We need a servo motor for one axis of our industrial robot arms, with a holding brake, a resolver and a pinion on its shaft. We'll use about 5,000 a year, on our own line and as spares for the service depots. A depot fitter carries it alone, so keep it under 16 kg. It has to come off the gearbox without hammering or prying, and the depot must be able to change a worn pinion or a leaking shaft seal without opening the motor.

It gives 14 N m at 2,600 rpm and 40 N m at peak, both ways. Over a normal robot cycle it carries the 14 N m all the time, at a mean speed of about 700 rpm. With the power off, the brake holds 22 N m. The air is 5 to 40 °C, there's no fan, coolant splashes about, and gearbox oil must stay out of the motor. The drive runs from 400 V, the brake from 24 V that can sag by a tenth, and our measurement board feeds the resolver with 7 V at 10 kHz. The drive also wants a winding temperature signal.

The gearbox has a 130 frame face with a 70 H7 bore and four M8 threads on a 145 mm circle. The pinion drives two or three evenly spaced spur wheels, depending on the arm: 20 teeth, module 0.8, 20 degrees, shift +0.75, with the teeth 66 to 87 mm ahead of that face. There's 105 mm of depth in front of the face. Behind it you have 145 mm square by 230 mm long. Our harness comes in from the top with one four-way power plug and two nine-way signal plugs. Its own gland plate seals the entry with two M3 screws, 34 mm apart. The arm's bonding strap (M5) and cable screen (M4) must be reachable from outside.

# The design

Stations are distances behind the gearbox face; minus is ahead of it.

**1. What 40 N m does to each end of the motor**

- Rated power is 14 N m × 272 rad/s = 3.8 kW.
- At peak the teeth carry 40 N m / 8 mm = 5 kN, shared by two or three wheels.
- Evenly spaced wheels cancel the side load. If a tenth doesn't cancel, 500 N acts 90.5 mm ahead of the front bearing. With 148 mm between bearings, the front one sees 500 × 238.5 / 148 = 806 N, a light load for a 6206, rated at about 19.5 kN.
- The fanless motor must lose its heat through its skin and the arm. Heat therefore governs the fits, seals and insulation.

**2. Put the brake round the rear bearing**

From the front come flange, bearing, rotor, brake, resolver and plugs. Brake and rear bearing could sit end to end. That adds the bearing's 15 mm, takes the length behind the face from 213 to 228 mm, and leaves 2 mm of the 230. Instead the brake has a 60 mm bore and surrounds the bearing's hub. Its disc has a spline large enough to pass over the 52 mm bearing.

**3. Torque from a 90 mm stack**

The stator has 12 tooth coils and the rotor 8 poles. Coils that span several teeth would cross at the ends and need more length; these stand out only 10.5 mm. The stack is 180 sheets of 0.5 mm, with a 74 mm bore round a 72 mm rotor. At 14 N m the gap carries 14 / (2π × 0.036² × 0.09) = 19 kPa.

I estimate 1.46 N m per ampere, so 9.6 A rated. The magnets lie in two rows offset by 7.5° against cogging. The rotor sheet's keyway stands 3.75° beside a pole, so the same sheet turned over serves the second row.

**4. A housing that grips the stator when hot**

A die-cast drum needs draft: 1° over 142.5 mm is up to 2.5 mm a side to machine out of the bore. An extruded 6063 tube has none. Its wall is 4 mm at the flats over the stator, and four of its eight lobes take the M5 threads at both ends.

The stack is 0.15 to 0.285 mm larger than its seat and goes in at 160 °C. At rated heat the aluminium gives up about 0.13 mm, so even the loosest pair keeps some grip and the heat path stays closed. No dowels are used: the last 0.02 mm presses with 0.7 MPa and at a friction of 0.1 holds 0.7e6 × 0.1 × 2π × 0.061² × 0.09 = 147 N m.

**5. Steel seats for the bearings**

A 62 mm seat straight in aluminium would open by 62 × 80 K × 10e-6 = 0.05 mm against the steel ring. Both bearings therefore sit in C45 sleeves, shrunk into the castings with 0.09 mm. The front 6206 locates the shaft. Its outer ring stands 0.25 mm proud of the hub, so the screwed retainer clamps it. The rear 6205 floats against a 100 N wave washer.

**6. A pinion the depot can pull off**

Teeth cut on the shaft would make a worn pinion cost a rotor. A parallel seat with a key has play, and reversing torque hammers it. The pinion's shank therefore sits on a 1:10 cone, drawn up by an M6 screw with 11 kN. At a friction of 0.12 and a mean radius of 9.4 mm the cone holds 11,000 × 0.12 × 0.0094 / (0.05 + 0.12) = 73 N m, above the 40 N m peak. With the screw out, a puller's pin goes through the cross hole. The seal then comes out forwards over the cone.

The teeth run right up to the 28.5 mm shank, where a hob can't run out. The toothed end is cut alone, on a 14.5 mm stem 16 mm long, and copper-brazed into the shank. At 40 N m the braze sees 8 MPa.

**7. Sealing and getting off the gearbox**

The pilot carries an O-ring squeezed by 20%, and a fluororubber lip seal runs on a track ground to Ra 0.4. The track's hardening isn't in the model yet and must be added. Three more O-rings close the housing joints. All are FKM because they run near 100 °C and above. Two opposite mounting holes are tapped M10: the M8 bolts pass through, and headless jacking screws push the motor off, as an M10 head would touch the body. They stand over the gearbox's own threads, so a short M8 grub screw goes into each of those two first and takes the push.

**8. Holding without power**

Nine springs press with 945 N. A hot lining's friction can fall to 0.3, where two faces at a 39.8 mm mean radius hold 945 × 2 × 0.0398 × 0.3 = 22.6 N m. With 720 N they would hold 17.2 N m, and an arm could sink.

Against 720 N the magnet would need up to 315 ampere-turns; against 945 N it needs 315 × √(945 / 720) = 361. A coil 12 mm deep, with 520 turns of 0.35 mm wire, gives only 350 when it's hot and the supply sags to 21.6 V. The coil is therefore 16 mm deep, with 600 turns of 0.375 mm wire, and gives 350 × (0.375 / 0.35)² = 402. It takes 24 V and 1.05 A cold, as the smaller one would, so the magnet is 4 mm longer but adds no heat.

**9. Resolver, leads and the harness**

The frameless resolver's stator is turned to set the commutation, then clamped by three straps. Its rotor shoulder lies 0.2 mm further back than the stator's seat, because bearing play and the warm housing's growth draw the rotor forward. A silicone cap keeps leads off the turning nut.

Seven leads pass outside the brake and through one grommet at the bottom: three phases, two for thermistors, two for the brake. Three receptacles lie along chords of the rear room, each with 39 mm of straight room before its mouth, or 35 mm under the cover's spigot. The two signal plugs have different keys, and the earth contact makes first. The harness enters a 26 × 15 mm port on top. Two lugs on the cover take bonding strap and screen. All leads are FEP.

**10. How the pieces are made at 5,000 a year**

- Front flange, rear housing, cover: die-cast A380, drafted and cored where thick, machined at the seats.
- Stator housing: sawn extrusion; both registers and the stator seat bored in one chucking, so they run true.
- Shaft: 42CrMo4, turned; cone and seats ground in one holding.
- Pinion and shank: 16MnCr5, brazed, hardened as one; the cone is ground while the teeth are held.
- Bearing sleeves: C45 tube, turned and ground.
- Sheets, retainer, clamps, brackets: stamped. Balancing plates: stainless steel, with a turned bore.
- End insulators: moulded PPS-GF40. Grommet and cap: pressed silicone.
- Bought: brake, resolver, bearings, seals, magnets, receptacles, keys, screws.

**11. Order of assembly**

1. Bond the stator sheets; add insulators and liners; wind, wedge, connect and impregnate. Drop the stator into the hot housing.
2. Build the rotor: plates, sheets, magnets, band; balance it. Add brake hub and rear bearing.
3. Fit sleeve, wave washer and brake to the rear housing on the bench.
4. Fit sleeve, bearing and retainer to the flange; press in the rotor; add circlip and seal.
5. With the shaft between centres against the magnets' pull, slide the housed stator over the rotor on a guide.
6. Pass the leads through the open slot, fit the rear housing, then the grommet.
7. Fit and align the resolver; add cap, brackets, earth and receptacles.
8. Fit the pinion, test, close the cover, fill the front screw pockets, patch the harness port, paint the motor, add labels and pilot O-ring.

For service, the pinion and seal come off from the front, and the plugs are reached under the cover.

**12. Check against the brief**

- Room behind the face, 145 mm square × 230 mm: met, about 130 mm square × 213 mm over the lug screws, which leaves 17 mm.
- Depth ahead, 105 mm: met, 93 mm over the screw head.
- Gearbox face, bore and tooth data: met, with a 130 mm flange, a 70 h7 pilot, four holes on 145 mm, and 20 teeth of module 0.8, 20°, shift +0.75, 66 to 87 mm ahead.
- M8 bolts: they fit, with 1 mm between a 13 mm head and the body, so there's no room for washers. Over the tapped holes a head bears on 45 mm² of aluminium at most, so the tightening torque is to be tested.
- Mass under 16 kg: 14.2 kg estimated; to be weighed.
- 14 N m over the cycle in 40 °C air: to be tested. I estimate 240 W of loss and a winding at 146 °C, under the thermistors' 155 °C.
- 14 N m at 2,600 rpm: only 60% of the time (S3). Held without a pause it would lose about 420 W; missed as a continuous point. A normal cycle, at a mean of 700 rpm, spends at most 700 / 2,600 = 27% of its time there. Will any arm stay longer than the 60%? If so, that arm needs a larger motor, whose size has to be worked out and may outgrow the given room.
- 40 N m peak: cone and braze hold it. With three wheels the tooth roots see an estimated 540 MPa, to be tested. With two wheels they see more than they bear for good: missed there. The given tooth size sets this limit. A broken tooth would cut the arm off from its brake, so two-wheel arms need a third wheel; until the buyer adds it, none gets this motor unless its drive stops at 40 × 2/3 = 26.7 N m. In an emergency stop the brake, at a friction of 0.4, can put 945 × 2 × 0.0398 × 0.4 = 30.1 N m on those teeth, so the tooth test must cover that too. On two wheels it exceeds the 26.7 N m, so the drive's limit alone frees no such arm until its teeth are worked out for 30.1 N m.
- 400 V drive: to be tested. I estimate 230 V between lines at rated speed.
- Brake, 22 N m: not shown yet. At a friction of 0.3 it holds 22.6 N m, only 3% over, with every spring at its nominal force. Below 22 / (945 × 2 × 0.0398) = 0.29 it would miss and an arm could sink, so the friction on a hot lining and the springs' force are to be measured before any motor is released. If either falls short, the brake needs stronger springs.
- Brake release at 21.6 V: to be tested. Hot, the coil gives about 402 ampere-turns where up to 361 are needed against 945 N.
- Coolant and oil kept out: to be tested, with the harness's gland plate fitted.
- Jacking off: met, with the two grub screws in place; two M10 screws push out the 10.5 mm pilot.
- Pinion and seal change from outside: met; the pinion's screw faces forward, and the 25 mm seal passes the 20 mm cone.
- Electrical connections, bonding and screen screws, resolver and temperature signal: met, with one four-way and two nine-way receptacles, two M3 gland threads 34 mm apart, M5 and M4 screws outside, a 7 V, 10 kHz resolver and three thermistors.
- Cold start at 5 °C: to be tested. The tightest stator fit brings the housing wall to about its proof stress there. If it yields and loosens, the sheets' size band must be narrowed.

design.py (build123d, millimetres) builds the pieces and their assembly, and ends with product, the parts list, where each made piece names the folder of its shop programs. Its other words: bodies: what moves as one, the first standing still; joins: how the copies of a body hold; joints: a tree, each at 0 in the pose drawn; after: joints that move first; stops: copies that meet at the end of a range; springs: their two ends; cables: drawn only; order: each copy with the way it comes from, and how far; show: about six seconds of the product at work; part_of: the larger machine; in_place: wound, tied or threaded where it sits; yearly: how many are made in a year; spec: the ratings, loads, sizes and flows of such a product; drives: what moves each axis; tolerances: datums, sizes and fits that matter, by piece. Part 1 of 3:

FILE: design.py
"""AC servo motor for one axis of an industrial robot: 130 frame, 14 N m at 2600 rpm, with holding brake, resolver and pinion.

Housings, stator, rotor and brake are drawn about the shaft's axis, their own z. A size that ends in _AT is a station: the distance behind the mounting face.
"""

import functools
import math

from build123d import *


# The frame's section: two crossed bands over a circle
FRAME = 130
BAND = 78
LOBE_R = 5.5
VALLEY_R = 5
LOBE_X, LOBE_Y = BAND / 2 - LOBE_R, FRAME / 2 - LOBE_R  # a screw stands in each lobe: tie screws at -x, cover screws at +x
QUARTERS = (0, 90, 180, 270)
CAST_STOCK = 0.6  # left on die castings where they are machined
CORE_DRAFT = 2
ROOT_R = 0.8  # at the foot of cast bosses and pockets
LOBE_WALL, LOBE_LEDGE, LOBE_CORE_R, LOBE_CORE_ANGLE = 2.2, 0.9, 1.5, 67  # round the cored pockets in the lobes
PIN_CORE_D = 4.4  # cored holes in the thick places beside the lobes
SEAM = 0.3  # broken edges, where two housings meet and where a hand meets them
LEAD_IN = 0.5
CLEARANCE_HOLE = {3: 3.4, 4: 4.5, 5: 5.5, 6: 6.6}
PITCH = {3: 0.5, 4: 0.7, 5: 0.8, 6: 1, 10: 1.5}

# Front flange
FLANGE_T = 14
FLANGE_FLAT = 70  # the straight part of each side
FLANGE_DRAFT = 1.2
PAD_DRAFT = 10
HOUSING_AT = 15
MOUNT_PCD, MOUNT_HOLE, MOUNT_EAR_R = 145, 9, 9.5
JACK_SCREW = 10  # two opposite holes are tapped, to jack the motor off its gearbox; the M8 bolts pass
PILOT_D, PILOT_L = 70, 10.5
PILOT_RING, PILOT_CORD, PILOT_GROOVE_W, PILOT_RING_AT = 66, 2.5, 3.2, -6
GROOVE_BREAK = 0.2  # on both edges of the pilot's groove
RECESS_D, RECESS_AT = 58, -8.5
SEAL_D, SEAL_OD, SEAL_W, SEAL_AT = 25, 45, 7, 1.5  # width and seat
TRACK_RA = 0.4  # the lip's track is plunge ground, free of lead, as DIN 3760 asks
POCKET_W, POCKET_DEPTH = 10.5, 8.5  # for the heads of the front tie screws
TIE_SCREW, TIE_L, TIE_THREAD_L = 5, 20, 15  # lengths
LOCK_WASHER = {4: (4.1, 7.6, 0.9), 5: (5.1, 9.2, 1.2)}  # DIN 127 B: bore, outside, thickness
FLANGE_FLOOR, FLANGE_THROAT_D, FLANGE_HUB_D, FLANGE_RIB = 4, 41, 74, 3
PILOT_CORE_R, PILOT_CORE_W, PILOT_CORE_SPAN, PILOT_CORE_AT = 27.5, 4.4, 30, -4.5
EAR_CORE_R, EAR_CORE_W, EAR_CORE_SPAN = 62.4, 3, (38, 12)  # from an angle, through an angle
EAR_PIN = (42, 57.5)  # a cored hole in the back of each ear, on both sides
SPIGOT_L, SPIGOT_WALL = 9, 3  # the two shields are js6 in H7 registers, and the tie screws draw them home
CORD, GROOVE_W, GROOVE_DEPTH = 2, 2.65, 1.6  # O-rings on the three spigots

# Bearings: 6206 locates, 6205 floats (bore, outside, width, inner ring's shoulder, ball)
BALLS = 9
FRONT_BEARING, FRONT_BEARING_AT = (30, 62, 16, 40.3, 9.5), 6
REAR_BEARING, REAR_BEARING_AT = (25, 52, 15, 33.6, 7.9), 154.5
RETAINER_AT = FRONT_BEARING_AT + FRONT_BEARING[2]
NIP = 0.25  # the outer ring stands so far proud of the hub, so that the retainer clamps it
HUB_FACE_AT = RETAINER_AT - NIP
FRONT_SLEEVE, REAR_SLEEVE = (66, 55, 1.5), (55, 43, 1)  # steel seats of the outer rings: outside, lip's bore, lip's thickness
SLEEVE_GRIP, SLEEVE_SINK = 0.09, 0.3  # at 100 C the castings give up 0.05 of this grip
FRONT_SLEEVE_AT = FRONT_BEARING_AT - FRONT_SLEEVE[2]
RETAINER_D, RETAINER_BORE, RETAINER_T, RETAINER_PCD, RETAINER_BOSS_D = 74, 55, 2.5, 74, 8
RETAINER_EAR_R, RETAINER_BLEND_R = 6, 3
BUTTON_SCREW, BUTTON_L, BUTTON_THREAD_L = 4, 12, 11  # lengths
WAVE_ID, WAVE_T, WAVE_H, WAVE_GAP = 43.5, 0.6, 2.4, 2  # pressed from 4.8 to this height; split, it clings in its sleeve

# Stator housing
REAR_AT = 157.5
HOUSING_L = REAR_AT - HOUSING_AT
FRONT_REGISTER, REAR_REGISTER = 120, 123
STATOR_GRIP = 0.2  # shrunk on at 160 C; this grip alone carries the torque
SHEET_BAND = (-0.025, 0.085)  # on the stator sheet's outside, which grows as the die wears

# Rear housing, measured from its seat
REAR_L = 38
REAR_DRAFT = 0.8
TIE_EAR = 6
FLUTE_X, FLUTE_Y, FLUTE_R, FLUTE_EDGE_R = 28.7, 54.4, 4, 1.5  # the grooves behind the tie screws
BRAKE_SEAT, BRAKE_SEAT_D, SHIELD_FRONT, SHIELD_BACK = 12, 98, 13, 16.5
REAR_HUB_D, REAR_HUB_PLAY, REAR_HUB_END, REAR_THROAT_D = 60, 0.15, -4, 43
RESOLVER_SEAT, RESOLVER_RIM, RESOLVER_RIM_D = 18, 28, 60
CLAMP_PCD, CLAMP_BOSS_D, CLAMP_ANGLES = 62, 8, (35, 155, 275)
HEEL_D, RIM_RELIEF = 66.5, 0.4  # inside the clamps' heels the rim stands back, so that their toes press
BOSS_TOP = 19  # of the bosses for plug brackets and earth screw
EARTH_X, EARTH_Y, EARTH_BOSS_D = 10, -41, 9
SLOT_R, SLOT_W, SLOT_ANGLE, SLOT_SPAN = 53, 6, 275, 28  # for the leads with their crimped contacts, at the bottom
PORT_W, PORT_H, PORT_Z = 26, 15, 24.5  # under the patch; passes the plugs of the arm's harness, latch to the side
GLAND_X, GLAND_Z, GLAND_THREAD_L = 17, 26.5, 5  # two M3 for the harness's gland plate, which seals the port and grips the cable
COVER_REGISTER, COVER_REGISTER_L, COVER_PLAY = 119, 6, 0.15
REAR_LOBE_DEPTH, REAR_PIN_DEPTH, REAR_PIN_X, REAR_PIN_Y = 22.5, 13, 24, 60.2

# Cover, measured from its seat
COVER_AT = REAR_AT + REAR_L
DOME_H, DOME_R = 12, 400
COVER_EAR, COVER_EAR_R, COVER_DRAFT, COVER_EDGE_R = 3.5, 5, 2, 0.8
COVER_SKIN, COVER_SPIGOT_L = 3, 5.5
NOTCH_X, NOTCH_W, NOTCH_IN, NOTCH_DEPTH, NOTCH_R = -22, 8, 3, 1.5, 3
LUGS = ((5, -19, 48.5, 13, -30), (4, -43, -42.5, 11.5, 0))  # bonding and screen screws: size, x, y, z of the seat, and the way they go in
LUG_L, LUG_SCREW_L, LUG_CUT_W = 9, 8, 5

# Labels: station of the middle, offset across, length, width
CODE_LABEL = (28, 3, 23, 37)
TYPE_LABEL = (97.5, 2, 33, 23)
PATCH = (177.5, 1, 33, 46)  # shuts the harness port until the motor is fitted
FILM_T = 0.2

# Pinion and its shank: the pinion drives the two or three spur wheels of the arm's reducer at once
MODULE, TEETH, SHIFT, PRESSURE_ANGLE, BACKLASH = 0.8, 20, 0.75, 20, 0.05
TIP_D = MODULE * (TEETH + 2 + 2 * SHIFT)
ROOT_D = TIP_D - 4.5 * MODULE
PINION_D = TIP_D - 0.4  # the tips are shortened
PINION_AT, SHANK_AT, SHANK_END_AT = -87, -66, -15
SHANK_D, CROSS_HOLE, CROSS_HOLE_AT = 28.5, 7.5, -40.5
ROTOR_POSE = 110
STEM_D, STEM_END_AT, BRAZE_GAP = 14.5, -50, 0.02  # the toothed end's stem in the shank
NOSE_D, NOSE_TAPER, NOSE_AT, NOSE_END_AT = 20, 1 / 10, -37, -14  # the shaft's cone; drawn up by 11 kN of the screw, it holds 70 N m without play
NOSE_KEY, NOSE_KEY_AT = (5, 5, 16, 3, 2.3), -26  # DIN 6885: width, height, length, depth in shaft and hub
PINION_SCREW, PINION_SCREW_L, NOSE_THREAD_L = 6, 65, 18

# Stator: 12 slots, tooth coils, wound in place by a needle
SLOTS, STATOR_OD, STATOR_BORE, TOOTH_W = 12, 122, 74, 11
SHOE_R, YOKE_R, SLOT_MOUTH = 38.5, 54, 3  # a coil lies between these two distances
NEEDLE_LANE = SLOT_MOUTH  # stays free between two coils, down to the yoke
SHEET_T, SHEETS, STACK_AT = 0.5, 180, 35.5
STACK_L = SHEETS * SHEET_T
STACK_END_AT = STACK_AT + STACK_L
PEG_D, PEG_L, PEG_R, PEG_PLAY = 3, 2.5, 56, 0.4
INSULATOR_D, INSULATOR_T, SADDLE_R = 118, 3.5, 0.7
GUIDE_T, GUIDE_W, GUIDE_IN_H, GUIDE_OUT_H = 1.3, 16, 7, 10.5
PTC_R, PTC_SIZE, PTC_COILS = 42.5, (3, 8, 2), (180, 210, 240)
LINER_T, LINER_OUT, PUNCH_R = 0.25, 2.75, 0.5  # the liner stands out of the stack: 3 of creepage from wire to iron
WEDGE_T, WEDGE_WING, WEDGE_L = 0.5, 4.2, 100  # each wing laps the liner: 3.4 of creepage at the slot's mouth

# Rotor: 8 poles in two rows
POLES, POLE_OFFSET = 8, 7.5
CORE_BORE, CORE_FLAT_R, CORE_RIB_H = 36, 28.7, 1.2
MAGNET_W, MAGNET_T, MAGNET_EDGE, MAGNET_CROWN, MAGNET_L = 21.5, 7, 2.5, 16, 44.7  # crown in degrees
ROTOR_D = 72  # over the glass band
PLATE_D, PLATE_T = 71, 4
CORE_KEY = (10, 8, 80, 5, 3.3)
HUB_KEY = (8, 7, 14, 4, 3.3)

# Brake, 22 N m, released by 24 V
BRAKE_D, BRAKE_PCD, BRAKE_AT, BRAKE_LIFT = 100, 92, 138.5, 0.2
END_PLATE_T, DISC_T, ARMATURE_T, DISC_D, LINING_BORE = 3, 3, 4.5, 85, 74
DISC_AT = BRAKE_AT + END_PLATE_T
ARMATURE_AT = DISC_AT + DISC_T
MAGNET_BODY_AT = ARMATURE_AT + ARMATURE_T + BRAKE_LIFT
MAGNET_BODY_L = REAR_AT + BRAKE_SEAT - MAGNET_BODY_AT
BRAKE_COIL = (70, 85, 16)  # bore, outside, depth; 600 turns of 0.375 wire
BRAKE_SPRING_D, BRAKE_SPRING_WIRE, BRAKE_SPRING_DEPTH = 5.6, 1.2, 13
BRAKE_SPRING_ANGLES, SPACER_ANGLES, SPACER_D = range(10, 360, 40), (110, 230, 350), 6
HUB_AT, HUB_END_AT = 130, 146
HUB_D, HUB_ROOT_D, HUB_TEETH, HUB_TOOTH_W = 58, 54, 18, 4.5  # the disc's spline passes over the rear bearing
BRAKE_SCREW, BRAKE_SCREW_L, BRAKE_THREAD_L, BRAKE_SCREW_ANGLES = 4, 12, 10, (70, 190, 310)

# Resolver, size 21
RESOLVER_D, RESOLVER_NECK_D, RESOLVER_GAP_D, RESOLVER_BORE, RESOLVER_L = 52.4, 48, 30, 12.7, 15.5
RESOLVER_AT = REAR_AT + RESOLVER_SEAT
RESOLVER_PRESET = 0.2  # its rotor is set back: the bearing's play and the housing's growth bring it in line with its stator
RESOLVER_ROTOR_AT = RESOLVER_AT + RESOLVER_PRESET
NUT_D, NUT_PITCH, NUT_AF, NUT_T = 12, 1, 18, 6  # ISO 4035
CLAMP_TOE, CLAMP_W, CLAMP_T = 6.5, 11, 2.5
SMALL_SCREW, SMALL_L, SMALL_THREAD_L = 3, 8, 7
CAP_H, CAP_T, CAP_SKIRT, CAP_LEDGE, CAP_GRIP = 11, 2, 2.5, 1.5, 0.3  # keeps the leads off the turning nut

# Shaft
COLLAR_D, SHAFT_STEP_D, SHAFT_END_AT = 39, 20, 197.5
FRONT_SEAT_AT, REAR_SEAT_END_AT = 2.3, 170.5
CLIP_GROOVE_D, CLIP_GROOVE_W, CLIP_T, CLIP_LUG, CLIP_B, CLIP_HOLE, CLIP_WIDE, CLIP_GAP = 28.6, 1.6, 1.5, 5, 3.5, 2, 4, 4.2  # DIN 471 30 x 1.5
RELIEF_W, RELIEF_DEPTH = 1.5, 0.2
BEARING_GRIP, PRESS_GRIP = 0.01, 0.04  # interference

# Receptacles and their brackets: each lies along a chord of the room, latch toward the cover, with 39 of straight room before its mouth
PLUG_R, PLUG_SETBACK, PLUG_W, PLUG_FRONT, PLUG_BACK = 40, 9, 13.8, 6, 16
POWER_WAYS, SIGNAL_WAYS = (2, 5.7, 3), (3, 4.2, 2.4)  # rows and columns, pitch, contact
PLUGS = {"Power": (0, 1, POWER_WAYS), "Resolver": (112, -1, SIGNAL_WAYS), "Brake": (215, -1, SIGNAL_WAYS)}  # angle, which way round it opens
PLUG_DEPTH, CONTACT_SINK, EARTH_PIN, EARTH_LEAD = 11, 3, 2, 1.5  # the earth contact makes first and breaks last
BRACKET_W, BRACKET_T, BRACKET_FOOT, BRACKET_H, BRACKET_HOLE_X, BRACKET_HOLE_Y, WINDOW_Z = 20, 1.5, 13.5, 22, 5, 8.5, 12.5

# Leads: outside diameters
PHASE_WIRE, THIN_WIRE, LINK_WIRE, SIGNAL_WIRE = 2.4, 1.4, 2, 1
GROMMET_LIP, GROMMET_LIP_T, GROMMET_GRIP, GROMMET_BARB, GROMMET_BARB_L = 1, 2, 0.35, 0.7, 1.5  # a side
GROMMET_HOLES = [*[(SLOT_ANGLE + a, THIN_WIRE) for a in (-12.5, -9.5, -6.5, -3.5)], *[(SLOT_ANGLE + a, PHASE_WIRE) for a in (2.5, 7.5, 12.5)]]  # angle, lead
GROMMET_PLAY = 0.2  # the holes close on the leads when it is pushed home

ON_BASE = (Align.CENTER, Align.CENTER, Align.MIN)
UNDER_TOP = (Align.CENTER, Align.CENTER, Align.MAX)


def slope(degrees):
    return math.tan(math.radians(degrees))


def polar(radius, degrees):
    return radius * math.cos(math.radians(degrees)), radius * math.sin(math.radians(degrees))


def turned(point, degrees):
    """A point (x, y), turned about the axis."""
    return polar(math.hypot(*point), math.degrees(math.atan2(point[1], point[0])) + degrees)


TIE_POINTS = [turned((-LOBE_X, LOBE_Y), a) for a in QUARTERS]
COVER_POINTS = [turned((LOBE_X, LOBE_Y), a) for a in QUARTERS]
MOUNT_POINTS = [polar(MOUNT_PCD / 2, 45 + a) for a in QUARTERS]
JACK_POINTS, PLAIN_POINTS = MOUNT_POINTS[::2], MOUNT_POINTS[1::2]
MOUNT_HOLES = [(MOUNT_HOLE, PLAIN_POINTS), (JACK_SCREW, JACK_POINTS)]
RETAINER_POINTS = [polar(RETAINER_PCD / 2, 45 + a) for a in QUARTERS]
BRAKE_POINTS = [polar(BRAKE_PCD / 2, a) for a in BRAKE_SCREW_ANGLES]
CLAMP_POINTS = [polar(CLAMP_PCD / 2, a) for a in CLAMP_ANGLES]
BRACKET_POINTS = [turned((PLUG_R + x, -way * (PLUG_SETBACK + BRACKET_HOLE_Y)), angle) for angle, way, _ in PLUGS.values() for x in (-BRACKET_HOLE_X, BRACKET_HOLE_X)]


# Sketches and features that several pieces share


def half_section(points, rounds=(), radius=0):
    """The face for a revolve about z, from (radius, z) corners; those numbered in rounds are filleted."""
    with BuildSketch() as face:
        Polygon(*points, align=None)
        if rounds:
            fillet([v for v in face.vertices() if any(math.dist((v.X, v.Y), points[k]) < 1e-6 for k in rounds)], radius)
    return Plane.XZ * face.sketch


def ring_section(bore, outside, z0, z1):
    return half_section([(bore / 2, z0), (outside / 2, z0), (outside / 2, z1), (bore / 2, z1)])


def tap_drill_depth(size, thread_l):
    return thread_l + 3 * PITCH[size]


def tapped_hole(size, thread_l):
    """A blind tapped hole that runs down from z = 0, with the tap drill's run-on and point."""
    core, depth = (size - PITCH[size]) / 2, tap_drill_depth(size, thread_l)
    with BuildPart() as hole:
        revolve(half_section([(0, 1), (size / 2, 1), (size / 2, -thread_l), (core, -thread_l), (core, -depth), (0, -depth - core * slope(20))]), Axis.Z)
    return hole.part


def cored_lead(size):
    """The tapered hole that a casting has where the tap drill goes; it runs down from z = 0."""
    with BuildPart() as lead:
        Cone(0.27 * size, 0.35 * size, 2.5 * size, align=UNDER_TOP)
    return lead.part


@functools.cache
def frame_outline():
    with BuildSketch() as outline:
        Rectangle(FRAME + 2, BAND / 2, rotation=45)
        Rectangle(FRAME + 2, BAND / 2, rotation=-45)
        Circle(FRAME / 2, mode=Mode.INTERSECT)
        RectangleRounded(FRAME, BAND, LOBE_R)
        RectangleRounded(BAND, FRAME, LOBE_R)
        fillet([v for v in outline.vertices() if abs(math.hypot(v.X, v.Y) - FRAME / 2) < 1e-3], VALLEY_R)
    return outline.sketch


@functools.cache
def fluted_outline():
    """The frame's section without the tie screws' lobes."""
    with BuildSketch() as outline:
        add(frame_outline())
        with PolarLocations(0, 4), Locations((-FLUTE_X, FLUTE_Y)):
            RectangleRounded(BAND / 2, BAND / 2, FLUTE_R, align=(Align.MAX, Align.MIN), mode=Mode.SUBTRACT)
        edges = [turned(p, a) for p in ((-FLUTE_X, FRAME / 2), (-BAND / 2, FLUTE_Y)) for a in QUARTERS]
        fillet([outline.vertices().sort_by_distance((*p, 0))[0] for p in edges], FLUTE_EDGE_R)
    return outline.sketch


@functools.cache
def flange_outline():
    """Four flats, and from their ends tangents to an ear round each mounting hole."""
    ear, flat_end = Vector(MOUNT_POINTS[0]), Vector(FLANGE_FLAT / 2, FRAME / 2)
    way = flat_end - ear
    touch = ear + Vector(polar(MOUNT_EAR_R, math.degrees(math.atan2(way.Y, way.X) - math.acos(MOUNT_EAR_R / way.length))))
    corner = [(flat_end.Y, flat_end.X), (touch.Y, touch.X), (touch.X, touch.Y), (flat_end.X, flat_end.Y)]
    with BuildSketch() as outline:
        Polygon(*[turned(p, a) for a in QUARTERS for p in corner], align=None)
        with Locations(*MOUNT_POINTS):
            Circle(MOUNT_EAR_R)
    return outline.sketch


def pocket_outline(grow=0):
    """Round a front tie screw's head, open to the rim."""
    with BuildSketch() as outline:
        with Locations((-LOBE_X, LOBE_Y + POCKET_W / 2)):
            SlotCenterToCenter(POCKET_W, POCKET_W + 2 * grow, rotation=90)
    return outline.sketch


def lobe_cores(register, mouth, floor):
    """Wedges that core out a casting on both sides of one flat, where the stator housing's end covers it."""
    y, (along_x, along_y), ledge = FRAME / 2 - LOBE_WALL, polar(1, LOBE_CORE_ANGLE), register / 2 + LOBE_LEDGE
    with BuildPart() as wedges:
        with BuildSketch(Plane.XY.offset(mouth)):
            for side, x in ((1, BAND / 2 - LOBE_WALL), (-1, FLUTE_X - LOBE_WALL)):
                corners = [(side * x, y), (side * (ledge - y * along_y) / along_x, y), (side * x, (ledge - x * along_x) / along_y)]
                Polygon(*corners[::side], align=None)
        extrude(amount=floor - mouth, taper=CORE_DRAFT)
        fillet(wedges.edges().filter_by(Plane.XY, reverse=True), LOBE_CORE_R)
        fillet(wedges.edges().group_by(Axis.Z)[-1 if floor > mouth else 0], ROOT_R)
    return wedges.part


def pin_cores(*points):
    with BuildSketch() as pins:
        with PolarLocations(0, 4), Locations(*points):
            Circle(PIN_CORE_D / 2)
    return pins.sketch


def spigot_profile(register, seat, end, play=0):
    """(radius, z) of a spigot's outside, from its chamfered end to its seat."""
    r, way = (register - play) / 2, math.copysign(1, seat - end)
    return [(r - LEAD_IN, end), (r, end + way * LEAD_IN), (r, seat)]


def groove_span(seat, way):
    """From and to, along z, of the O-ring's groove in a spigot that stands on seat and points along way."""
    return sorted((seat + way * 1.2, seat + way * (1.2 + GROOVE_W)))


# Front flange: die-cast, then turned from both sides

FLANGE_FRONT = [(RECESS_D / 2, -PILOT_L), (PILOT_D / 2 - 0.6, -PILOT_L), (PILOT_D / 2, -PILOT_L + 1.2), (PILOT_D / 2, 0), (MOUNT_PCD / 2 + MOUNT_EAR_R + 1, 0)]
FLANGE_SEAL_BORE = [(RECESS_D / 2 + SEAM, -PILOT_L), (RECESS_D / 2, -PILOT_L + SEAM), (RECESS_D / 2, RECESS_AT), (SEAL_OD / 2 + 0.8, RECESS_AT), (SEAL_OD / 2, RECESS_AT + 1.5), (SEAL_OD / 2, SEAL_AT), (FLANGE_THROAT_D / 2, SEAL_AT)]
FLANGE_BEARING_BORE = [(FRONT_SLEEVE[0] / 2 + LEAD_IN, HUB_FACE_AT), (FRONT_SLEEVE[0] / 2, HUB_FACE_AT - LEAD_IN), (FRONT_SLEEVE[0] / 2, FRONT_SLEEVE_AT), (FLANGE_THROAT_D / 2, FRONT_SLEEVE_AT)]
FLANGE_BACK = [(FRONT_REGISTER / 2 - SPIGOT_WALL - 1, HOUSING_AT + SPIGOT_L), *spigot_profile(FRONT_REGISTER, HOUSING_AT, HOUSING_AT + SPIGOT_L), (FLANGE_FRONT[-1][0], HOUSING_AT)]
PILOT_GROOVE = (PILOT_RING_AT - PILOT_GROOVE_W / 2, PILOT_RING_AT + PILOT_GROOVE_W / 2)


@functools.cache
def front_flange_casting():
    s, lean = CAST_STOCK, slope(CORE_DRAFT)
    nose, top, spigot_top = -PILOT_L - s, HUB_FACE_AT + s, HOUSING_AT + SPIGOT_L + s
    room_r, hub_r, bore_r = FRONT_REGISTER / 2 - SPIGOT_WALL, FLANGE_HUB_D / 2, FRONT_SLEEVE[0] / 2 - s
    with BuildPart() as casting:
        extrude(Plane.XY.offset(FLANGE_T) * flange_outline(), -FLANGE_T - s, taper=FLANGE_DRAFT)
        extrude(Plane.XY.offset(FLANGE_T) * frame_outline(), HOUSING_AT + s - FLANGE_T, taper=PAD_DRAFT)
        revolve(half_section([(0, nose), (PILOT_D / 2 + s, nose), (PILOT_D / 2 + s + PILOT_L * lean, -s), (0, -s)]), Axis.Z)
        revolve(half_section([(0, FLANGE_T), (FRONT_REGISTER / 2 + s + SPIGOT_L * lean, FLANGE_T), (FRONT_REGISTER / 2 + s, spigot_top), (0, spigot_top)]), Axis.Z)
        revolve(half_section([(0, FLANGE_FLOOR), (room_r - (spigot_top - FLANGE_FLOOR) * lean, FLANGE_FLOOR), (room_r, spigot_top), (0, spigot_top)], [1], 1), Axis.Z, mode=Mode.SUBTRACT)
        revolve(half_section([(0, 1), (hub_r + 4, 1), (hub_r + 4, FLANGE_FLOOR), (hub_r + (top - FLANGE_FLOOR) * lean, FLANGE_FLOOR), (hub_r, top), (0, top)], [3], 2), Axis.Z)
        with BuildSketch(Plane.XY.offset(1)):
            with Locations(*RETAINER_POINTS):
                Circle(RETAINER_BOSS_D / 2 + top * lean)
        extrude(amount=top - 1, taper=CORE_DRAFT)
        with BuildSketch(Plane.XY.offset(1)):
            with PolarLocations((room_r + hub_r) / 2, 8):
                Rectangle(room_r - hub_r + 4, FLANGE_RIB + 1)
        extrude(amount=FLANGE_T - 2, taper=CORE_DRAFT)
        core = [(0, nose), (RECESS_D / 2 - s, nose), (RECESS_D / 2 - s - 0.2, RECESS_AT - s), (SEAL_OD / 2 - s, RECESS_AT - s), (SEAL_OD / 2 - s - 0.4, SEAL_AT - s), (FLANGE_THROAT_D / 2 - s - 0.2, SEAL_AT - s)]
        core += [(FLANGE_THROAT_D / 2 - s, FRONT_SLEEVE_AT + s), (bore_r - 0.6, FRONT_SLEEVE_AT + s), (bore_r, top), (0, top)]
        revolve(half_section(core, [2, 4, 7], 1), Axis.Z, mode=Mode.SUBTRACT)
        with Locations(*[(x, y, -s) for x, y in MOUNT_POINTS]):
            Cone(MOUNT_HOLE / 2 - 0.6, MOUNT_HOLE / 2 - 1.3, FLANGE_T + s, align=ON_BASE, mode=Mode.SUBTRACT)
        with PolarLocations(0, 4):  # the rim is cored out from behind
            add(lobe_cores(FRONT_REGISTER, HOUSING_AT + s, FLANGE_FLOOR), mode=Mode.SUBTRACT)
        with BuildSketch(Plane.XY.offset(HOUSING_AT + s)):
            add(pin_cores(EAR_PIN, EAR_PIN[::-1]))
            with PolarLocations(0, 4):
                SlotArc(CenterArc((0, 0), EAR_CORE_R, *EAR_CORE_SPAN, mode=Mode.PRIVATE), EAR_CORE_W)
        extrude(amount=FLANGE_FLOOR - HOUSING_AT - s, taper=CORE_DRAFT, mode=Mode.SUBTRACT)
        with BuildSketch(Plane.XY.offset(-s)):
            with PolarLocations(0, 4):
                add(pocket_outline(-s))
        extrude(amount=POCKET_DEPTH, taper=CORE_DRAFT, mode=Mode.SUBTRACT)
        with BuildSketch(Plane.XY.offset(FRONT_SLEEVE_AT + s)):  # behind the pilot
            with PolarLocations(0, 8):
                SlotArc(CenterArc((0, 0), PILOT_CORE_R, -PILOT_CORE_SPAN / 2, PILOT_CORE_SPAN, mode=Mode.PRIVATE), PILOT_CORE_W)
        extrude(amount=PILOT_CORE_AT - FRONT_SLEEVE_AT - s, taper=CORE_DRAFT, mode=Mode.SUBTRACT)
        fillet(casting.edges(Select.LAST).group_by(Axis.Z)[0], ROOT_R)
        with Locations(*[(x, y, top) for x, y in RETAINER_POINTS]):
            add(cored_lead(BUTTON_SCREW), mode=Mode.SUBTRACT)
    return casting.part


def make_front_flange():
    # The mill also breaks the edges of the rim, the pad and the screws' pockets by SEAM, which is left undrawn
    with BuildPart() as flange:
        add(front_flange_casting())
        hub_face = [(FLANGE_BACK[0][0], HUB_FACE_AT)]
        revolve(half_section(FLANGE_FRONT[1:] + FLANGE_BACK[::-1] + hub_face + FLANGE_BEARING_BORE + FLANGE_SEAL_BORE[::-1]), Axis.Z, mode=Mode.INTERSECT)
        revolve(ring_section(PILOT_RING, PILOT_D + 2, *PILOT_GROOVE), Axis.Z, mode=Mode.SUBTRACT)
        chamfer(flange.edges(Select.LAST).filter_by(GeomType.CIRCLE).group_by(SortBy.RADIUS)[-1], GROOVE_BREAK)
        revolve(ring_section(FRONT_REGISTER - 2 * GROOVE_DEPTH, FRONT_REGISTER + 2, *groove_span(HOUSING_AT, 1)), Axis.Z, mode=Mode.SUBTRACT)
        for a in QUARTERS:
            extrude(Rot(Z=a) * pocket_outline(), POCKET_DEPTH, mode=Mode.SUBTRACT)
        for d, points in MOUNT_HOLES:  # countersunk on the mounting face, and broken behind
            with Locations(*points):
                Cylinder(d / 2, HOUSING_AT, align=ON_BASE, mode=Mode.SUBTRACT)
                Cone(d / 2 + LEAD_IN, d / 2, LEAD_IN, align=ON_BASE, mode=Mode.SUBTRACT)
                with Locations((0, 0, FLANGE_T)):
                    Cone(d / 2, d / 2 + SEAM, SEAM, align=UNDER_TOP, mode=Mode.SUBTRACT)
        with Locations(*TIE_POINTS):
            Cylinder(CLEARANCE_HOLE[TIE_SCREW] / 2, HOUSING_AT, align=ON_BASE, mode=Mode.SUBTRACT)
        with Locations(*[(x, y, HUB_FACE_AT) for x, y in RETAINER_POINTS]):
            add(tapped_hole(BUTTON_SCREW, BUTTON_THREAD_L), mode=Mode.SUBTRACT)
    return flange.part


def make_pocket_putty():
    """Fills a front screw's pocket flush, round the head and its washer."""
    with BuildPart() as putty:
        extrude(pocket_outline(), POCKET_DEPTH)
        extrude(Plane.XY.offset(FLANGE_T) * flange_outline(), -FLANGE_T + 0.1, taper=FLANGE_DRAFT, mode=Mode.INTERSECT)
        with Locations((-LOBE_X, LOBE_Y, POCKET_DEPTH)):
            Cylinder(LOCK_WASHER[TIE_SCREW][1] / 2, TIE_SCREW + LOCK_WASHER[TIE_SCREW][2], align=UNDER_TOP, mode=Mode.SUBTRACT)
    return putty.part


# Stator housing: an extrusion, bored in one chucking, and shrunk over the stator up to its shoulder

STACK_SEAT = (STACK_AT - HOUSING_AT, STACK_END_AT - HOUSING_AT + 2)
HOUSING_BORE = [
    (REAR_REGISTER / 2 + LEAD_IN, HOUSING_L), (REAR_REGISTER / 2, HOUSING_L - 1.2), (REAR_REGISTER / 2, STACK_SEAT[1] + 2),
    (STATOR_OD / 2, STACK_SEAT[1]), (STATOR_OD / 2, STACK_SEAT[0]), (FRONT_REGISTER / 2, STACK_SEAT[0]),
    (FRONT_REGISTER / 2, 1.2), (FRONT_REGISTER / 2 + LEAD_IN, 0),
]


def make_stator_housing():
    with BuildPart() as housing:
        extrude(frame_outline(), HOUSING_L)
        chamfer(housing.edges().group_by(Axis.Z)[0] + housing.edges().group_by(Axis.Z)[-1], SEAM)
        revolve(half_section([(0, HOUSING_L), *HOUSING_BORE, (0, 0)]), Axis.Z, mode=Mode.SUBTRACT)
        with Locations(*[(x, y, HOUSING_L) for x, y in TIE_POINTS], *[Pos(x, y) * Rot(X=180) for x, y in TIE_POINTS]):
            add(tapped_hole(TIE_SCREW, TIE_THREAD_L), mode=Mode.SUBTRACT)
    return housing.part


# Rear housing: die-cast; the brake's seat and the bearing in front of its wall, the resolver and the plugs behind it

WAVE_SEAT = REAR_BEARING_AT + REAR_BEARING[2] + WAVE_H - REAR_AT
SLEEVE_SEAT = WAVE_SEAT + REAR_SLEEVE[2]
REAR_FRONT = [(REAR_REGISTER / 2 - SPIGOT_WALL - 1, -SPIGOT_L), *spigot_profile(REAR_REGISTER, 0, -SPIGOT_L), (FRAME / 2 + 2 * LOBE_R, 0)]
REAR_BEARING_BORE = [(REAR_HUB_D / 2 + 3, REAR_HUB_END), (REAR_SLEEVE[0] / 2 + LEAD_IN, REAR_HUB_END), (REAR_SLEEVE[0] / 2, REAR_HUB_END + LEAD_IN), (REAR_SLEEVE[0] / 2, SLEEVE_SEAT), (REAR_THROAT_D / 2, SLEEVE_SEAT), (REAR_THROAT_D / 2, RESOLVER_SEAT)]
REAR_COVER_BORE = [(COVER_REGISTER / 2 + LEAD_IN, REAR_L), (COVER_REGISTER / 2, REAR_L - 1.2), (COVER_REGISTER / 2, REAR_L - COVER_REGISTER_L), (COVER_REGISTER / 2 - 1.5, REAR_L - COVER_REGISTER_L - 1.5)]
RELIEVED_RIM = RESOLVER_RIM - RIM_RELIEF
REAR_RESOLVER_BORE = [
    (CLAMP_PCD / 2 + CLAMP_BOSS_D / 2 + 1, RESOLVER_RIM), (HEEL_D / 2, RESOLVER_RIM), (HEEL_D / 2 - RIM_RELIEF, RELIEVED_RIM), (RESOLVER_D / 2 + LEAD_IN, RELIEVED_RIM),
    (RESOLVER_D / 2, RELIEVED_RIM - LEAD_IN), (RESOLVER_D / 2, RESOLVER_SEAT), (REAR_THROAT_D / 2, RESOLVER_SEAT),
]
BOSSES = [*[(x, y, CLAMP_BOSS_D) for x, y in BRACKET_POINTS], (EARTH_X, EARTH_Y, EARTH_BOSS_D)]


def lead_slot(grow=0):
    with BuildSketch() as slot:
        SlotArc(CenterArc((0, 0), SLOT_R, SLOT_ANGLE - SLOT_SPAN / 2, SLOT_SPAN, mode=Mode.PRIVATE), SLOT_W + 2 * grow)
    return slot.sketch


@functools.cache
def rear_housing_casting():
    s, lean = CAST_STOCK, slope(CORE_DRAFT)
    nose, top, rim = -SPIGOT_L - s, REAR_L + s, RESOLVER_RIM + s
    front_r, back_r, hub_r, rim_r = REAR_REGISTER / 2 - SPIGOT_WALL, COVER_REGISTER / 2 - s, REAR_HUB_D / 2 + s, RESOLVER_RIM_D / 2
    with BuildPart() as casting:
        extrude(Plane.XY.offset(TIE_EAR) * frame_outline(), -TIE_EAR - s, taper=REAR_DRAFT)
        extrude(Plane.XY.offset(TIE_EAR) * fluted_outline(), top - TIE_EAR, taper=REAR_DRAFT)
        revolve(half_section([(0, nose), (REAR_REGISTER / 2 + s, nose), (REAR_REGISTER / 2 + s + SPIGOT_L * lean, -s), (0, -s)]), Axis.Z)
        brake_room = [(0, nose), (front_r, nose), (front_r - (SHIELD_FRONT - nose) * lean, SHIELD_FRONT), (BRAKE_SEAT_D / 2 + 0.4, SHIELD_FRONT), (BRAKE_SEAT_D / 2 - 0.6, BRAKE_SEAT - s)]
        brake_room += [(hub_r + 0.5, BRAKE_SEAT - s), (hub_r, REAR_HUB_END - s), (REAR_SLEEVE[0] / 2 - s, REAR_HUB_END - s), (REAR_SLEEVE[0] / 2 - s - 0.6, SLEEVE_SEAT - s), (0, SLEEVE_SEAT - s)]
        revolve(half_section(brake_room, [2, 5, 8], 1), Axis.Z, mode=Mode.SUBTRACT)
        plug_room = [(0, top), (back_r, top), (back_r - (top - SHIELD_BACK) * lean, SHIELD_BACK), (rim_r + (rim - SHIELD_BACK) * lean, SHIELD_BACK), (rim_r, rim), (0, rim)]
        revolve(half_section(plug_room, [2, 3], 1.5), Axis.Z, mode=Mode.SUBTRACT)
        with BuildSketch(Plane.XY.offset(SHIELD_BACK)):
            with Locations(*CLAMP_POINTS):
                Circle(CLAMP_BOSS_D / 2 + (rim - SHIELD_BACK) * lean)
        extrude(amount=rim - SHIELD_BACK, taper=CORE_DRAFT)
        with BuildSketch(Plane.XY.offset(SHIELD_BACK)):
            for x, y, d in BOSSES:
                with Locations((x, y)):
                    Circle(d / 2)
        extrude(amount=BOSS_TOP + s - SHIELD_BACK, taper=2 * CORE_DRAFT)
        fillet(casting.edges(Select.LAST).filter_by(GeomType.CIRCLE).group_by(Axis.Z)[0], ROOT_R)
        seat_core = [(0, rim), (RESOLVER_D / 2 - s, rim), (RESOLVER_D / 2 - s - 0.4, RESOLVER_SEAT + s), (REAR_THROAT_D / 2 - s, RESOLVER_SEAT + s), (REAR_THROAT_D / 2 - s - 0.3, SLEEVE_SEAT - s), (0, SLEEVE_SEAT - s)]
        revolve(half_section(seat_core, [2], 1), Axis.Z, mode=Mode.SUBTRACT)
        with PolarLocations(0, 4):  # the lobes are cored out from the front
            add(lobe_cores(REAR_REGISTER, -s, REAR_LOBE_DEPTH), mode=Mode.SUBTRACT)
        extrude(Plane.XY.offset(top) * pin_cores((-REAR_PIN_X, REAR_PIN_Y), (REAR_PIN_X, REAR_PIN_Y)), -REAR_PIN_DEPTH - s, taper=CORE_DRAFT, mode=Mode.SUBTRACT)
        with Locations(*[(x, y, top) for x, y in COVER_POINTS]):
            add(cored_lead(BUTTON_SCREW), mode=Mode.SUBTRACT)
    return casting.part


def make_rear_housing():
    with BuildPart() as housing:
        add(rear_housing_casting())
        back = [(REAR_FRONT[-1][0], REAR_L), *REAR_COVER_BORE, (REAR_COVER_BORE[-1][0], RESOLVER_RIM), *REAR_RESOLVER_BORE[1:-1]]
        revolve(half_section(REAR_FRONT + back + REAR_BEARING_BORE[:0:-1] + [(REAR_FRONT[0][0], REAR_HUB_END)]), Axis.Z, mode=Mode.INTERSECT)
        revolve(ring_section(REAR_REGISTER - 2 * GROOVE_DEPTH, REAR_REGISTER + 2, *groove_span(0, -1)), Axis.Z, mode=Mode.SUBTRACT)
        hub_r = (REAR_HUB_D - REAR_HUB_PLAY) / 2
        brake_seat = [(hub_r - LEAD_IN, REAR_HUB_END), (BRAKE_SEAT_D / 2 + 2, REAR_HUB_END), (BRAKE_SEAT_D / 2 + 2, BRAKE_SEAT), (hub_r, BRAKE_SEAT), (hub_r, REAR_HUB_END + LEAD_IN)]
        revolve(half_section(brake_seat), Axis.Z, mode=Mode.SUBTRACT)
        extrude(Plane.XY.offset(BRAKE_SEAT) * lead_slot(), BOSS_TOP - BRAKE_SEAT, mode=Mode.SUBTRACT)
        with BuildSketch(Plane.XZ.offset(-FRAME / 2)):
            with Locations((0, PORT_Z)):
                SlotOverall(PORT_W, PORT_H)
        extrude(amount=FRAME / 2 - SLOT_R, mode=Mode.SUBTRACT)
        with BuildSketch(Plane.XZ.offset(-FRAME / 2)):  # the port's edge is broken
            with Locations((0, PORT_Z)):
                SlotOverall(PORT_W + 4 * LEAD_IN, PORT_H + 4 * LEAD_IN)
        extrude(amount=3 * LEAD_IN, taper=45, mode=Mode.SUBTRACT)
        for x, y, d in BOSSES:
            with Locations((x, y, BOSS_TOP)):
                Cylinder(d / 2, 1, align=ON_BASE, mode=Mode.SUBTRACT)
        with Locations(*TIE_POINTS):
            Cylinder(CLEARANCE_HOLE[TIE_SCREW] / 2, TIE_EAR, align=ON_BASE, mode=Mode.SUBTRACT)
        with Locations(*BRAKE_POINTS):
            Cylinder(CLEARANCE_HOLE[BRAKE_SCREW] / 2, SHIELD_BACK, align=ON_BASE, mode=Mode.SUBTRACT)
        with Locations((EARTH_X, EARTH_Y)):
            Cylinder(BUTTON_SCREW / 2, BOSS_TOP, align=ON_BASE, mode=Mode.SUBTRACT)
        with Locations(*BRACKET_POINTS):
            Cylinder(SMALL_SCREW / 2, BOSS_TOP, align=ON_BASE, mode=Mode.SUBTRACT)
        with Locations(*[(x, y, RELIEVED_RIM) for x, y in CLAMP_POINTS]):
            add(tapped_hole(SMALL_SCREW, SMALL_THREAD_L), mode=Mode.SUBTRACT)
        with Locations(*[Pos(x, FRAME / 2, GLAND_Z) * Rot(X=-90) for x in (-GLAND_X, GLAND_X)]):
            add(tapped_hole(SMALL_SCREW, GLAND_THREAD_L), mode=Mode.SUBTRACT)
        with Locations(*[(x, y, REAR_L) for x, y in COVER_POINTS]):
            add(tapped_hole(BUTTON_SCREW, BUTTON_THREAD_L), mode=Mode.SUBTRACT)
    return housing.part


# Bearing sleeves: shrunk into the two castings, and honed there back to the size at which they are drawn and ground

FRONT_SLEEVE_L, REAR_SLEEVE_L = HUB_FACE_AT - SLEEVE_SINK - FRONT_SLEEVE_AT, SLEEVE_SEAT - REAR_HUB_END - SLEEVE_SINK


def sleeve_profile(bearing, sleeve, length):
    """(radius, z) of the outside and of the inside, each from the mouth to the lip."""
    outside, lip_bore, lip = sleeve
    r, bore = (outside + SLEEVE_GRIP) / 2, bearing[1] / 2
    return [(r, length), (r, LEAD_IN), (r - LEAD_IN, 0)], [(bore + LEAD_IN, length), (bore, length - LEAD_IN), (bore, lip), (lip_bore / 2, lip), (lip_bore / 2, 0)]


def bearing_sleeve(bearing, sleeve, length):
    outside, inside = sleeve_profile(bearing, sleeve, length)
    with BuildPart() as seat:
        revolve(half_section(outside[::-1] + inside), Axis.Z)
    return seat.part


def make_front_bearing_sleeve():
    return bearing_sleeve(FRONT_BEARING, FRONT_SLEEVE, FRONT_SLEEVE_L)


def make_rear_bearing_sleeve():
    return bearing_sleeve(REAR_BEARING, REAR_SLEEVE, REAR_SLEEVE_L)


# Cover: a die-cast dome, its spigot turned

COVER_FRONT = [(COVER_REGISTER / 2 - SPIGOT_WALL - 1, -COVER_SPIGOT_L), *spigot_profile(COVER_REGISTER, 0, -COVER_SPIGOT_L, COVER_PLAY), (FRAME / 2 + 2 * LOBE_R, 0)]


@functools.cache
def cover_outline():
    with BuildSketch() as outline:
        add(fluted_outline())
        offset(amount=-(REAR_L - TIE_EAR) * slope(REAR_DRAFT))
    return outline.sketch


def lug_width(size):
    return size + 4


def lug_floor(size, z):
    """The flat that is milled before a lug, just under its washer."""
    return z - LOCK_WASHER[size][1] / 2 - 0.2


def dome_z(radius, depth=0):
    """The cover's back at that radius, or what lies depth under it."""
    return DOME_H - DOME_R + math.sqrt((DOME_R - depth) ** 2 - radius**2)


def dome_section(foot_r, foot_z, top_r, depth=0):
    """The face for a revolve about z, of all that lies under the dome."""
    with BuildSketch() as face:
        with BuildLine():
            Polyline((0, dome_z(0, depth)), (0, foot_z), (foot_r, foot_z), (top_r, dome_z(top_r, depth)))
            ThreePointArc(*[(r, dome_z(r, depth)) for r in (top_r, top_r / 2, 0)])
        make_face()
        fillet(face.vertices().sort_by_distance((top_r, dome_z(top_r, depth), 0))[0], 1.5)
    return Plane.XZ * face.sketch


@functools.cache
def cover_casting():
    s, lean = CAST_STOCK, slope(CORE_DRAFT)
    nose, room_r, beyond = -COVER_SPIGOT_L - s, COVER_REGISTER / 2 - SPIGOT_WALL, COVER_FRONT[-1][0]
    with BuildPart() as casting:
        extrude(Plane.XY.offset(-s) * cover_outline(), DOME_H + 2 * s, taper=COVER_DRAFT)
        revolve(dome_section(beyond, nose, beyond), Axis.Z, mode=Mode.INTERSECT)
        fillet(casting.faces().sort_by(Axis.Z)[-1].outer_wire().edges(), COVER_EDGE_R)
        with BuildSketch(Plane.XY.offset(COVER_EAR)):
            with PolarLocations(0, 4), Locations((LOBE_X - COVER_EAR_R, LOBE_Y - COVER_EAR_R)):
                RectangleRounded(3 * COVER_EAR_R, 3 * COVER_EAR_R, COVER_EAR_R, align=Align.MIN)
        extrude(amount=DOME_H - COVER_EAR, taper=-3 * CORE_DRAFT, mode=Mode.SUBTRACT)
        revolve(half_section([(0, nose), (COVER_REGISTER / 2 + s, nose), (COVER_REGISTER / 2 + s + COVER_SPIGOT_L * lean, -s), (0, -s)]), Axis.Z)
        revolve(dome_section(room_r, nose, room_r - 2 * (dome_z(room_r, COVER_SKIN) - nose) * lean, COVER_SKIN), Axis.Z, mode=Mode.SUBTRACT)
        for size, x, y, z, way in LUGS:
            foot = dome_z(math.hypot(x, y)) - 1
            with BuildSketch(Plane.XY.offset(foot)):
                with Locations(Pos(x, y) * Rot(Z=way) * Pos((LUG_L - s) / 2, 0)):
                    RectangleRounded(LUG_L + s, lug_width(size), 1.5)
            extrude(amount=z + size / 2 + 1.5 - foot, taper=CORE_DRAFT)
    return casting.part


def make_cover():
    with BuildPart() as cover:
        add(cover_casting())
        revolve(half_section([(0, -COVER_SPIGOT_L), *COVER_FRONT[1:], (COVER_FRONT[-1][0], 2 * DOME_H), (0, 2 * DOME_H)]), Axis.Z, mode=Mode.INTERSECT)
        revolve(ring_section(COVER_REGISTER - 2 * GROOVE_DEPTH, COVER_REGISTER + 2, *groove_span(0, -1)), Axis.Z, mode=Mode.SUBTRACT)
        with BuildSketch():  # prying notches
            with PolarLocations(0, 4), Locations((NOTCH_X, FRAME / 2 - NOTCH_IN)):
                RectangleRounded(NOTCH_W, 4 * NOTCH_R, NOTCH_R, align=(Align.CENTER, Align.MIN))
        extrude(amount=NOTCH_DEPTH, mode=Mode.SUBTRACT)
        with Locations(*COVER_POINTS):
            Cylinder(CLEARANCE_HOLE[BUTTON_SCREW] / 2, DOME_H, align=ON_BASE, mode=Mode.SUBTRACT)
        for size, x, y, z, way in LUGS:
            with BuildSketch(Plane.XY.offset(lug_floor(size, z))):
                with Locations(Pos(x, y) * Rot(Z=way) * Pos(-LUG_CUT_W / 2, 0)):
                    SlotCenterToCenter(lug_width(size) + 2, LUG_CUT_W, rotation=90)
            extrude(amount=DOME_H, mode=Mode.SUBTRACT)
            with Locations(Pos(x, y, z) * Rot(Z=way) * Rot(Y=90)):
                Cylinder(size / 2, 2 * LUG_L, align=ON_BASE, mode=Mode.SUBTRACT)
    return cover.part


# Films


def label(length, width):
    with BuildPart() as film:
        with BuildSketch():
            RectangleRounded(length, width, 2)
        extrude(amount=FILM_T)
    return film.part


def make_code_label():
    return label(*CODE_LABEL[2:])


def make_type_label():
    return label(*TYPE_LABEL[2:])


def make_port_patch():
    with BuildPart() as patch:
        with BuildSketch():
            Ellipse(PATCH[2] / 2, PATCH[3] / 2)
        extrude(amount=FILM_T)
    return patch.part


# Pinion, shank and shaft


def flank_angle(radius):
    """Degrees from a tooth's middle to its involute flank at that radius."""
    pressure, pitch_r = math.radians(PRESSURE_ANGLE), MODULE * TEETH / 2
    here = math.acos(min(pitch_r * math.cos(pressure) / radius, 1))
    thickness = MODULE * (math.pi / 2 + 2 * SHIFT * math.tan(pressure)) - BACKLASH
    return math.degrees(thickness / (2 * pitch_r) + math.tan(pressure) - pressure - math.tan(here) + here)


def toothed_outline():
    radii = (ROOT_D / 2, (ROOT_D + TIP_D) / 4, TIP_D / 2)
    with BuildSketch() as outline:
        with BuildLine():
            for k in range(TEETH):
                middle, step = k * 360 / TEETH, 360 / TEETH
                up, down = ([polar(r, middle + side * flank_angle(r)) for r in radii] for side in (-1, 1))
                ThreePointArc(*up)
                ThreePointArc(up[-1], polar(radii[-1], middle), down[-1])
                ThreePointArc(*down[::-1])
                ThreePointArc(down[0], polar(radii[0], middle + step / 2), polar(radii[0], middle + step - flank_angle(radii[0])))
        make_face()
    return outline.sketch


def nose_r(station):
    """The radius of the cone on which the shank sits."""
    return (NOSE_D - (NOSE_END_AT - station) * NOSE_TAPER) / 2


PINION_L, TEETH_L, STEM_R = STEM_END_AT - PINION_AT, SHANK_AT - PINION_AT, (STEM_D - BRAZE_GAP) / 2

PINION_PROFILE = [
    (PINION_D / 2 - 0.8, 0), (PINION_D / 2, 0.8), (PINION_D / 2, TEETH_L - LEAD_IN), (PINION_D / 2 - LEAD_IN, TEETH_L),
    (STEM_R, TEETH_L), (STEM_R, PINION_L - LEAD_IN), (STEM_R - LEAD_IN, PINION_L),
]


def make_pinion():
    # The hob can't run out against the shank, so the toothed end is cut alone; the two are brazed, and hardened and ground as one
    with BuildPart() as pinion:
        extrude(toothed_outline(), PINION_L)
        bore_r = CLEARANCE_HOLE[PINION_SCREW] / 2
        revolve(half_section([(bore_r, 0), *PINION_PROFILE, (bore_r, PINION_L)]), Axis.Z, mode=Mode.INTERSECT)
    return pinion.part


SHANK_L, STEM_L = SHANK_END_AT - SHANK_AT, STEM_END_AT - SHANK_AT
SHANK_PROFILE = [(SHANK_D / 2 - LEAD_IN, 0), (SHANK_D / 2, LEAD_IN), (SHANK_D / 2, SHANK_L - LEAD_IN), (SHANK_D / 2 - LEAD_IN, SHANK_L)]
SHANK_FRONT_BORE = [(STEM_D / 2 + LEAD_IN, 0), (STEM_D / 2, LEAD_IN), (STEM_D / 2, STEM_L)]
SHANK_REAR_BORE = [(nose_r(SHANK_END_AT) + LEAD_IN, SHANK_L), (nose_r(SHANK_END_AT - LEAD_IN), SHANK_L - LEAD_IN), (nose_r(STEM_END_AT), STEM_L)]
SHANK_KEYWAY_R = nose_r(NOSE_KEY_AT) + NOSE_KEY[-1]


def make_pinion_shank():
    """The keyway runs out in the cross hole. With the screw out, a puller's pin goes through that hole, clear of the shaft."""
    with BuildPart() as shank:
        revolve(half_section(SHANK_PROFILE + SHANK_REAR_BORE + SHANK_FRONT_BORE[::-1]), Axis.Z)
        with Locations(Pos(Z=CROSS_HOLE_AT - SHANK_AT) * Rot(Y=90)):
            Cylinder(CROSS_HOLE / 2, 2 * SHANK_D, mode=Mode.SUBTRACT)
        with Locations((0, 0, CROSS_HOLE_AT - SHANK_AT)):
            Box(SHANK_KEYWAY_R, NOSE_KEY[0], SHANK_L, align=(Align.MIN, Align.CENTER, Align.MIN), mode=Mode.SUBTRACT)
    return shank.part


SHAFT_STEPS = [  # diameter, from, to, behind the cone; the shaft's z is the station
    (SEAL_D, NOSE_END_AT, FRONT_SEAT_AT),
    (FRONT_BEARING[0] + BEARING_GRIP, FRONT_SEAT_AT, RETAINER_AT),
    (COLLAR_D, RETAINER_AT, STACK_AT - PLATE_T),
    (CORE_BORE, STACK_AT - PLATE_T, HUB_AT),
    (FRONT_BEARING[0], HUB_AT, REAR_BEARING_AT),
    (REAR_BEARING[0] + BEARING_GRIP, REAR_BEARING_AT, REAR_SEAT_END_AT),
    (SHAFT_STEP_D, REAR_SEAT_END_AT, RESOLVER_ROTOR_AT),
    (RESOLVER_BORE - 0.02, RESOLVER_ROTOR_AT, RESOLVER_AT + RESOLVER_L - 2.5),
    (NUT_D, RESOLVER_AT + RESOLVER_L - 2.5, SHAFT_END_AT),
]
SHAFT_GROOVES = [  # diameter, from, to: circlips, grinding reliefs, the thread's relief
    (CLIP_GROOVE_D, FRONT_BEARING_AT - CLIP_GROOVE_W + 0.05, FRONT_BEARING_AT + 0.05),
    (CLIP_GROOVE_D, HUB_END_AT - 0.05, HUB_END_AT - 0.05 + CLIP_GROOVE_W),
    (NOSE_D - 3 * RELIEF_DEPTH, NOSE_END_AT - RELIEF_W, NOSE_END_AT),
    *[(round(d) - 2 * RELIEF_DEPTH, z1 - RELIEF_W, z1) for d, z0, z1 in SHAFT_STEPS[:2]],
    *[(round(d) - 2 * RELIEF_DEPTH, z0, z0 + RELIEF_W) for d, z0, z1 in SHAFT_STEPS[3:6]],
    (NUT_D - 1.6 * NUT_PITCH, SHAFT_STEPS[-1][1], SHAFT_STEPS[-1][1] + 2 * NUT_PITCH),
]
CORE_KEY_AT, HUB_KEY_AT = STACK_AT + STACK_L / 2, (HUB_AT + RELIEF_W + HUB_END_AT) / 2 - 0.2
KEY_SEATS = {"Core": (CORE_KEY, CORE_BORE / 2, CORE_KEY_AT), "Hub": (HUB_KEY, FRONT_BEARING[0] / 2, HUB_KEY_AT), "Pinion": (NOSE_KEY, nose_r(NOSE_KEY_AT), NOSE_KEY_AT)}  # key, radius, station


def shaft_profile(stock=0, ground=()):
    """(radius, z) along the shaft; each step has a lead-in on the side that its part comes from. stock is left on the cone and on the steps numbered in ground."""
    points = [(nose_r(NOSE_AT) - LEAD_IN, NOSE_AT), (nose_r(NOSE_AT + LEAD_IN + stock) + stock, NOSE_AT + LEAD_IN + stock), (NOSE_D / 2 + stock, NOSE_END_AT)]
    diameters = [NOSE_D, *[d for d, z0, z1 in SHAFT_STEPS], 0]
    for k, (d, z0, z1) in enumerate(SHAFT_STEPS):
        more = stock if k in ground else 0
        r, lead = d / 2 + more, LEAD_IN + more
        points += [(r - lead, z0), (r, z0 + lead)] if d > diameters[k] + 2 * LEAD_IN else [(r, z0)]
        points += [(r, z1 - lead), (r - lead, z1)] if d > diameters[k + 2] + 2 * LEAD_IN and z1 > RETAINER_AT else [(r, z1)]
    return points


def make_shaft():
    with BuildPart() as shaft:
        revolve(half_section([(0, NOSE_AT), *shaft_profile(), (0, SHAFT_END_AT)]), Axis.Z)
        for d, z0, z1 in SHAFT_GROOVES:
            revolve(ring_section(d, COLLAR_D + 2, z0, z1), Axis.Z, mode=Mode.SUBTRACT)
        for (width, _, length, depth, _), seat_r, z in KEY_SEATS.values():
            with BuildSketch(Plane.YZ.offset(seat_r - depth)):
                with Locations((0, z)):
                    SlotOverall(length, width, rotation=90)
            extrude(amount=depth + 1, mode=Mode.SUBTRACT)
        with Locations(Pos(Z=NOSE_AT) * Rot(X=180)):
            add(tapped_hole(PINION_SCREW, NOSE_THREAD_L), mode=Mode.SUBTRACT)
    return shaft.part


# Stator

SLOT_PITCH = 360 / SLOTS
TOOTH_ANGLES = [k * SLOT_PITCH for k in range(SLOTS)]
SLOT_COS = math.cos(math.radians(SLOT_PITCH / 2))


def lane_edge(x):
    """How far from a tooth's middle the needle's lane begins, at x along the tooth."""
    return x * slope(SLOT_PITCH / 2) - NEEDLE_LANE / 2 / SLOT_COS


SLOT_SIDE = [turned(p, -SLOT_PITCH / 2) for p in ((SHOE_R, TOOTH_W / 2), (YOKE_R, TOOTH_W / 2), (YOKE_R, lane_edge(YOKE_R)))]
SLOT_CORNERS = [(SHOE_R / SLOT_COS, 0), *SLOT_SIDE, *[(x, -y) for x, y in SLOT_SIDE[::-1]]]
PEG_POINTS = [(PEG_R, 0), (-PEG_R, 0)]
COIL_IN, COIL_OUT = SHOE_R + LINER_T + WEDGE_T, YOKE_R - PUNCH_R
SADDLE_Z = INSULATOR_T - SADDLE_R


def slot_outline():
    """One slot without its mouth, about +x."""
    with BuildSketch() as slot:
        Polygon(*SLOT_CORNERS, align=None)
        fillet(slot.vertices(), PUNCH_R)
    return slot.sketch


def slot_mouth():
    with BuildSketch() as mouth:
        with Locations((SHOE_R, 0)):
            Rectangle(2 * SLOT_MOUTH, SLOT_MOUTH)
    return mouth.sketch


def slotted_ring(outside):
    with BuildSketch() as ring:
        Circle(outside / 2)
        Circle(STATOR_BORE / 2, mode=Mode.SUBTRACT)
        with PolarLocations(0, SLOTS, SLOT_PITCH / 2):
            add(slot_outline(), mode=Mode.SUBTRACT)
            add(slot_mouth(), mode=Mode.SUBTRACT)
    return ring.sketch


def make_stator_lamination():
    with BuildPart() as sheet:
        extrude(slotted_ring(STATOR_OD + STATOR_GRIP), SHEET_T)
        with Locations(*PEG_POINTS):
            Hole(PEG_D / 2)
    return sheet.part
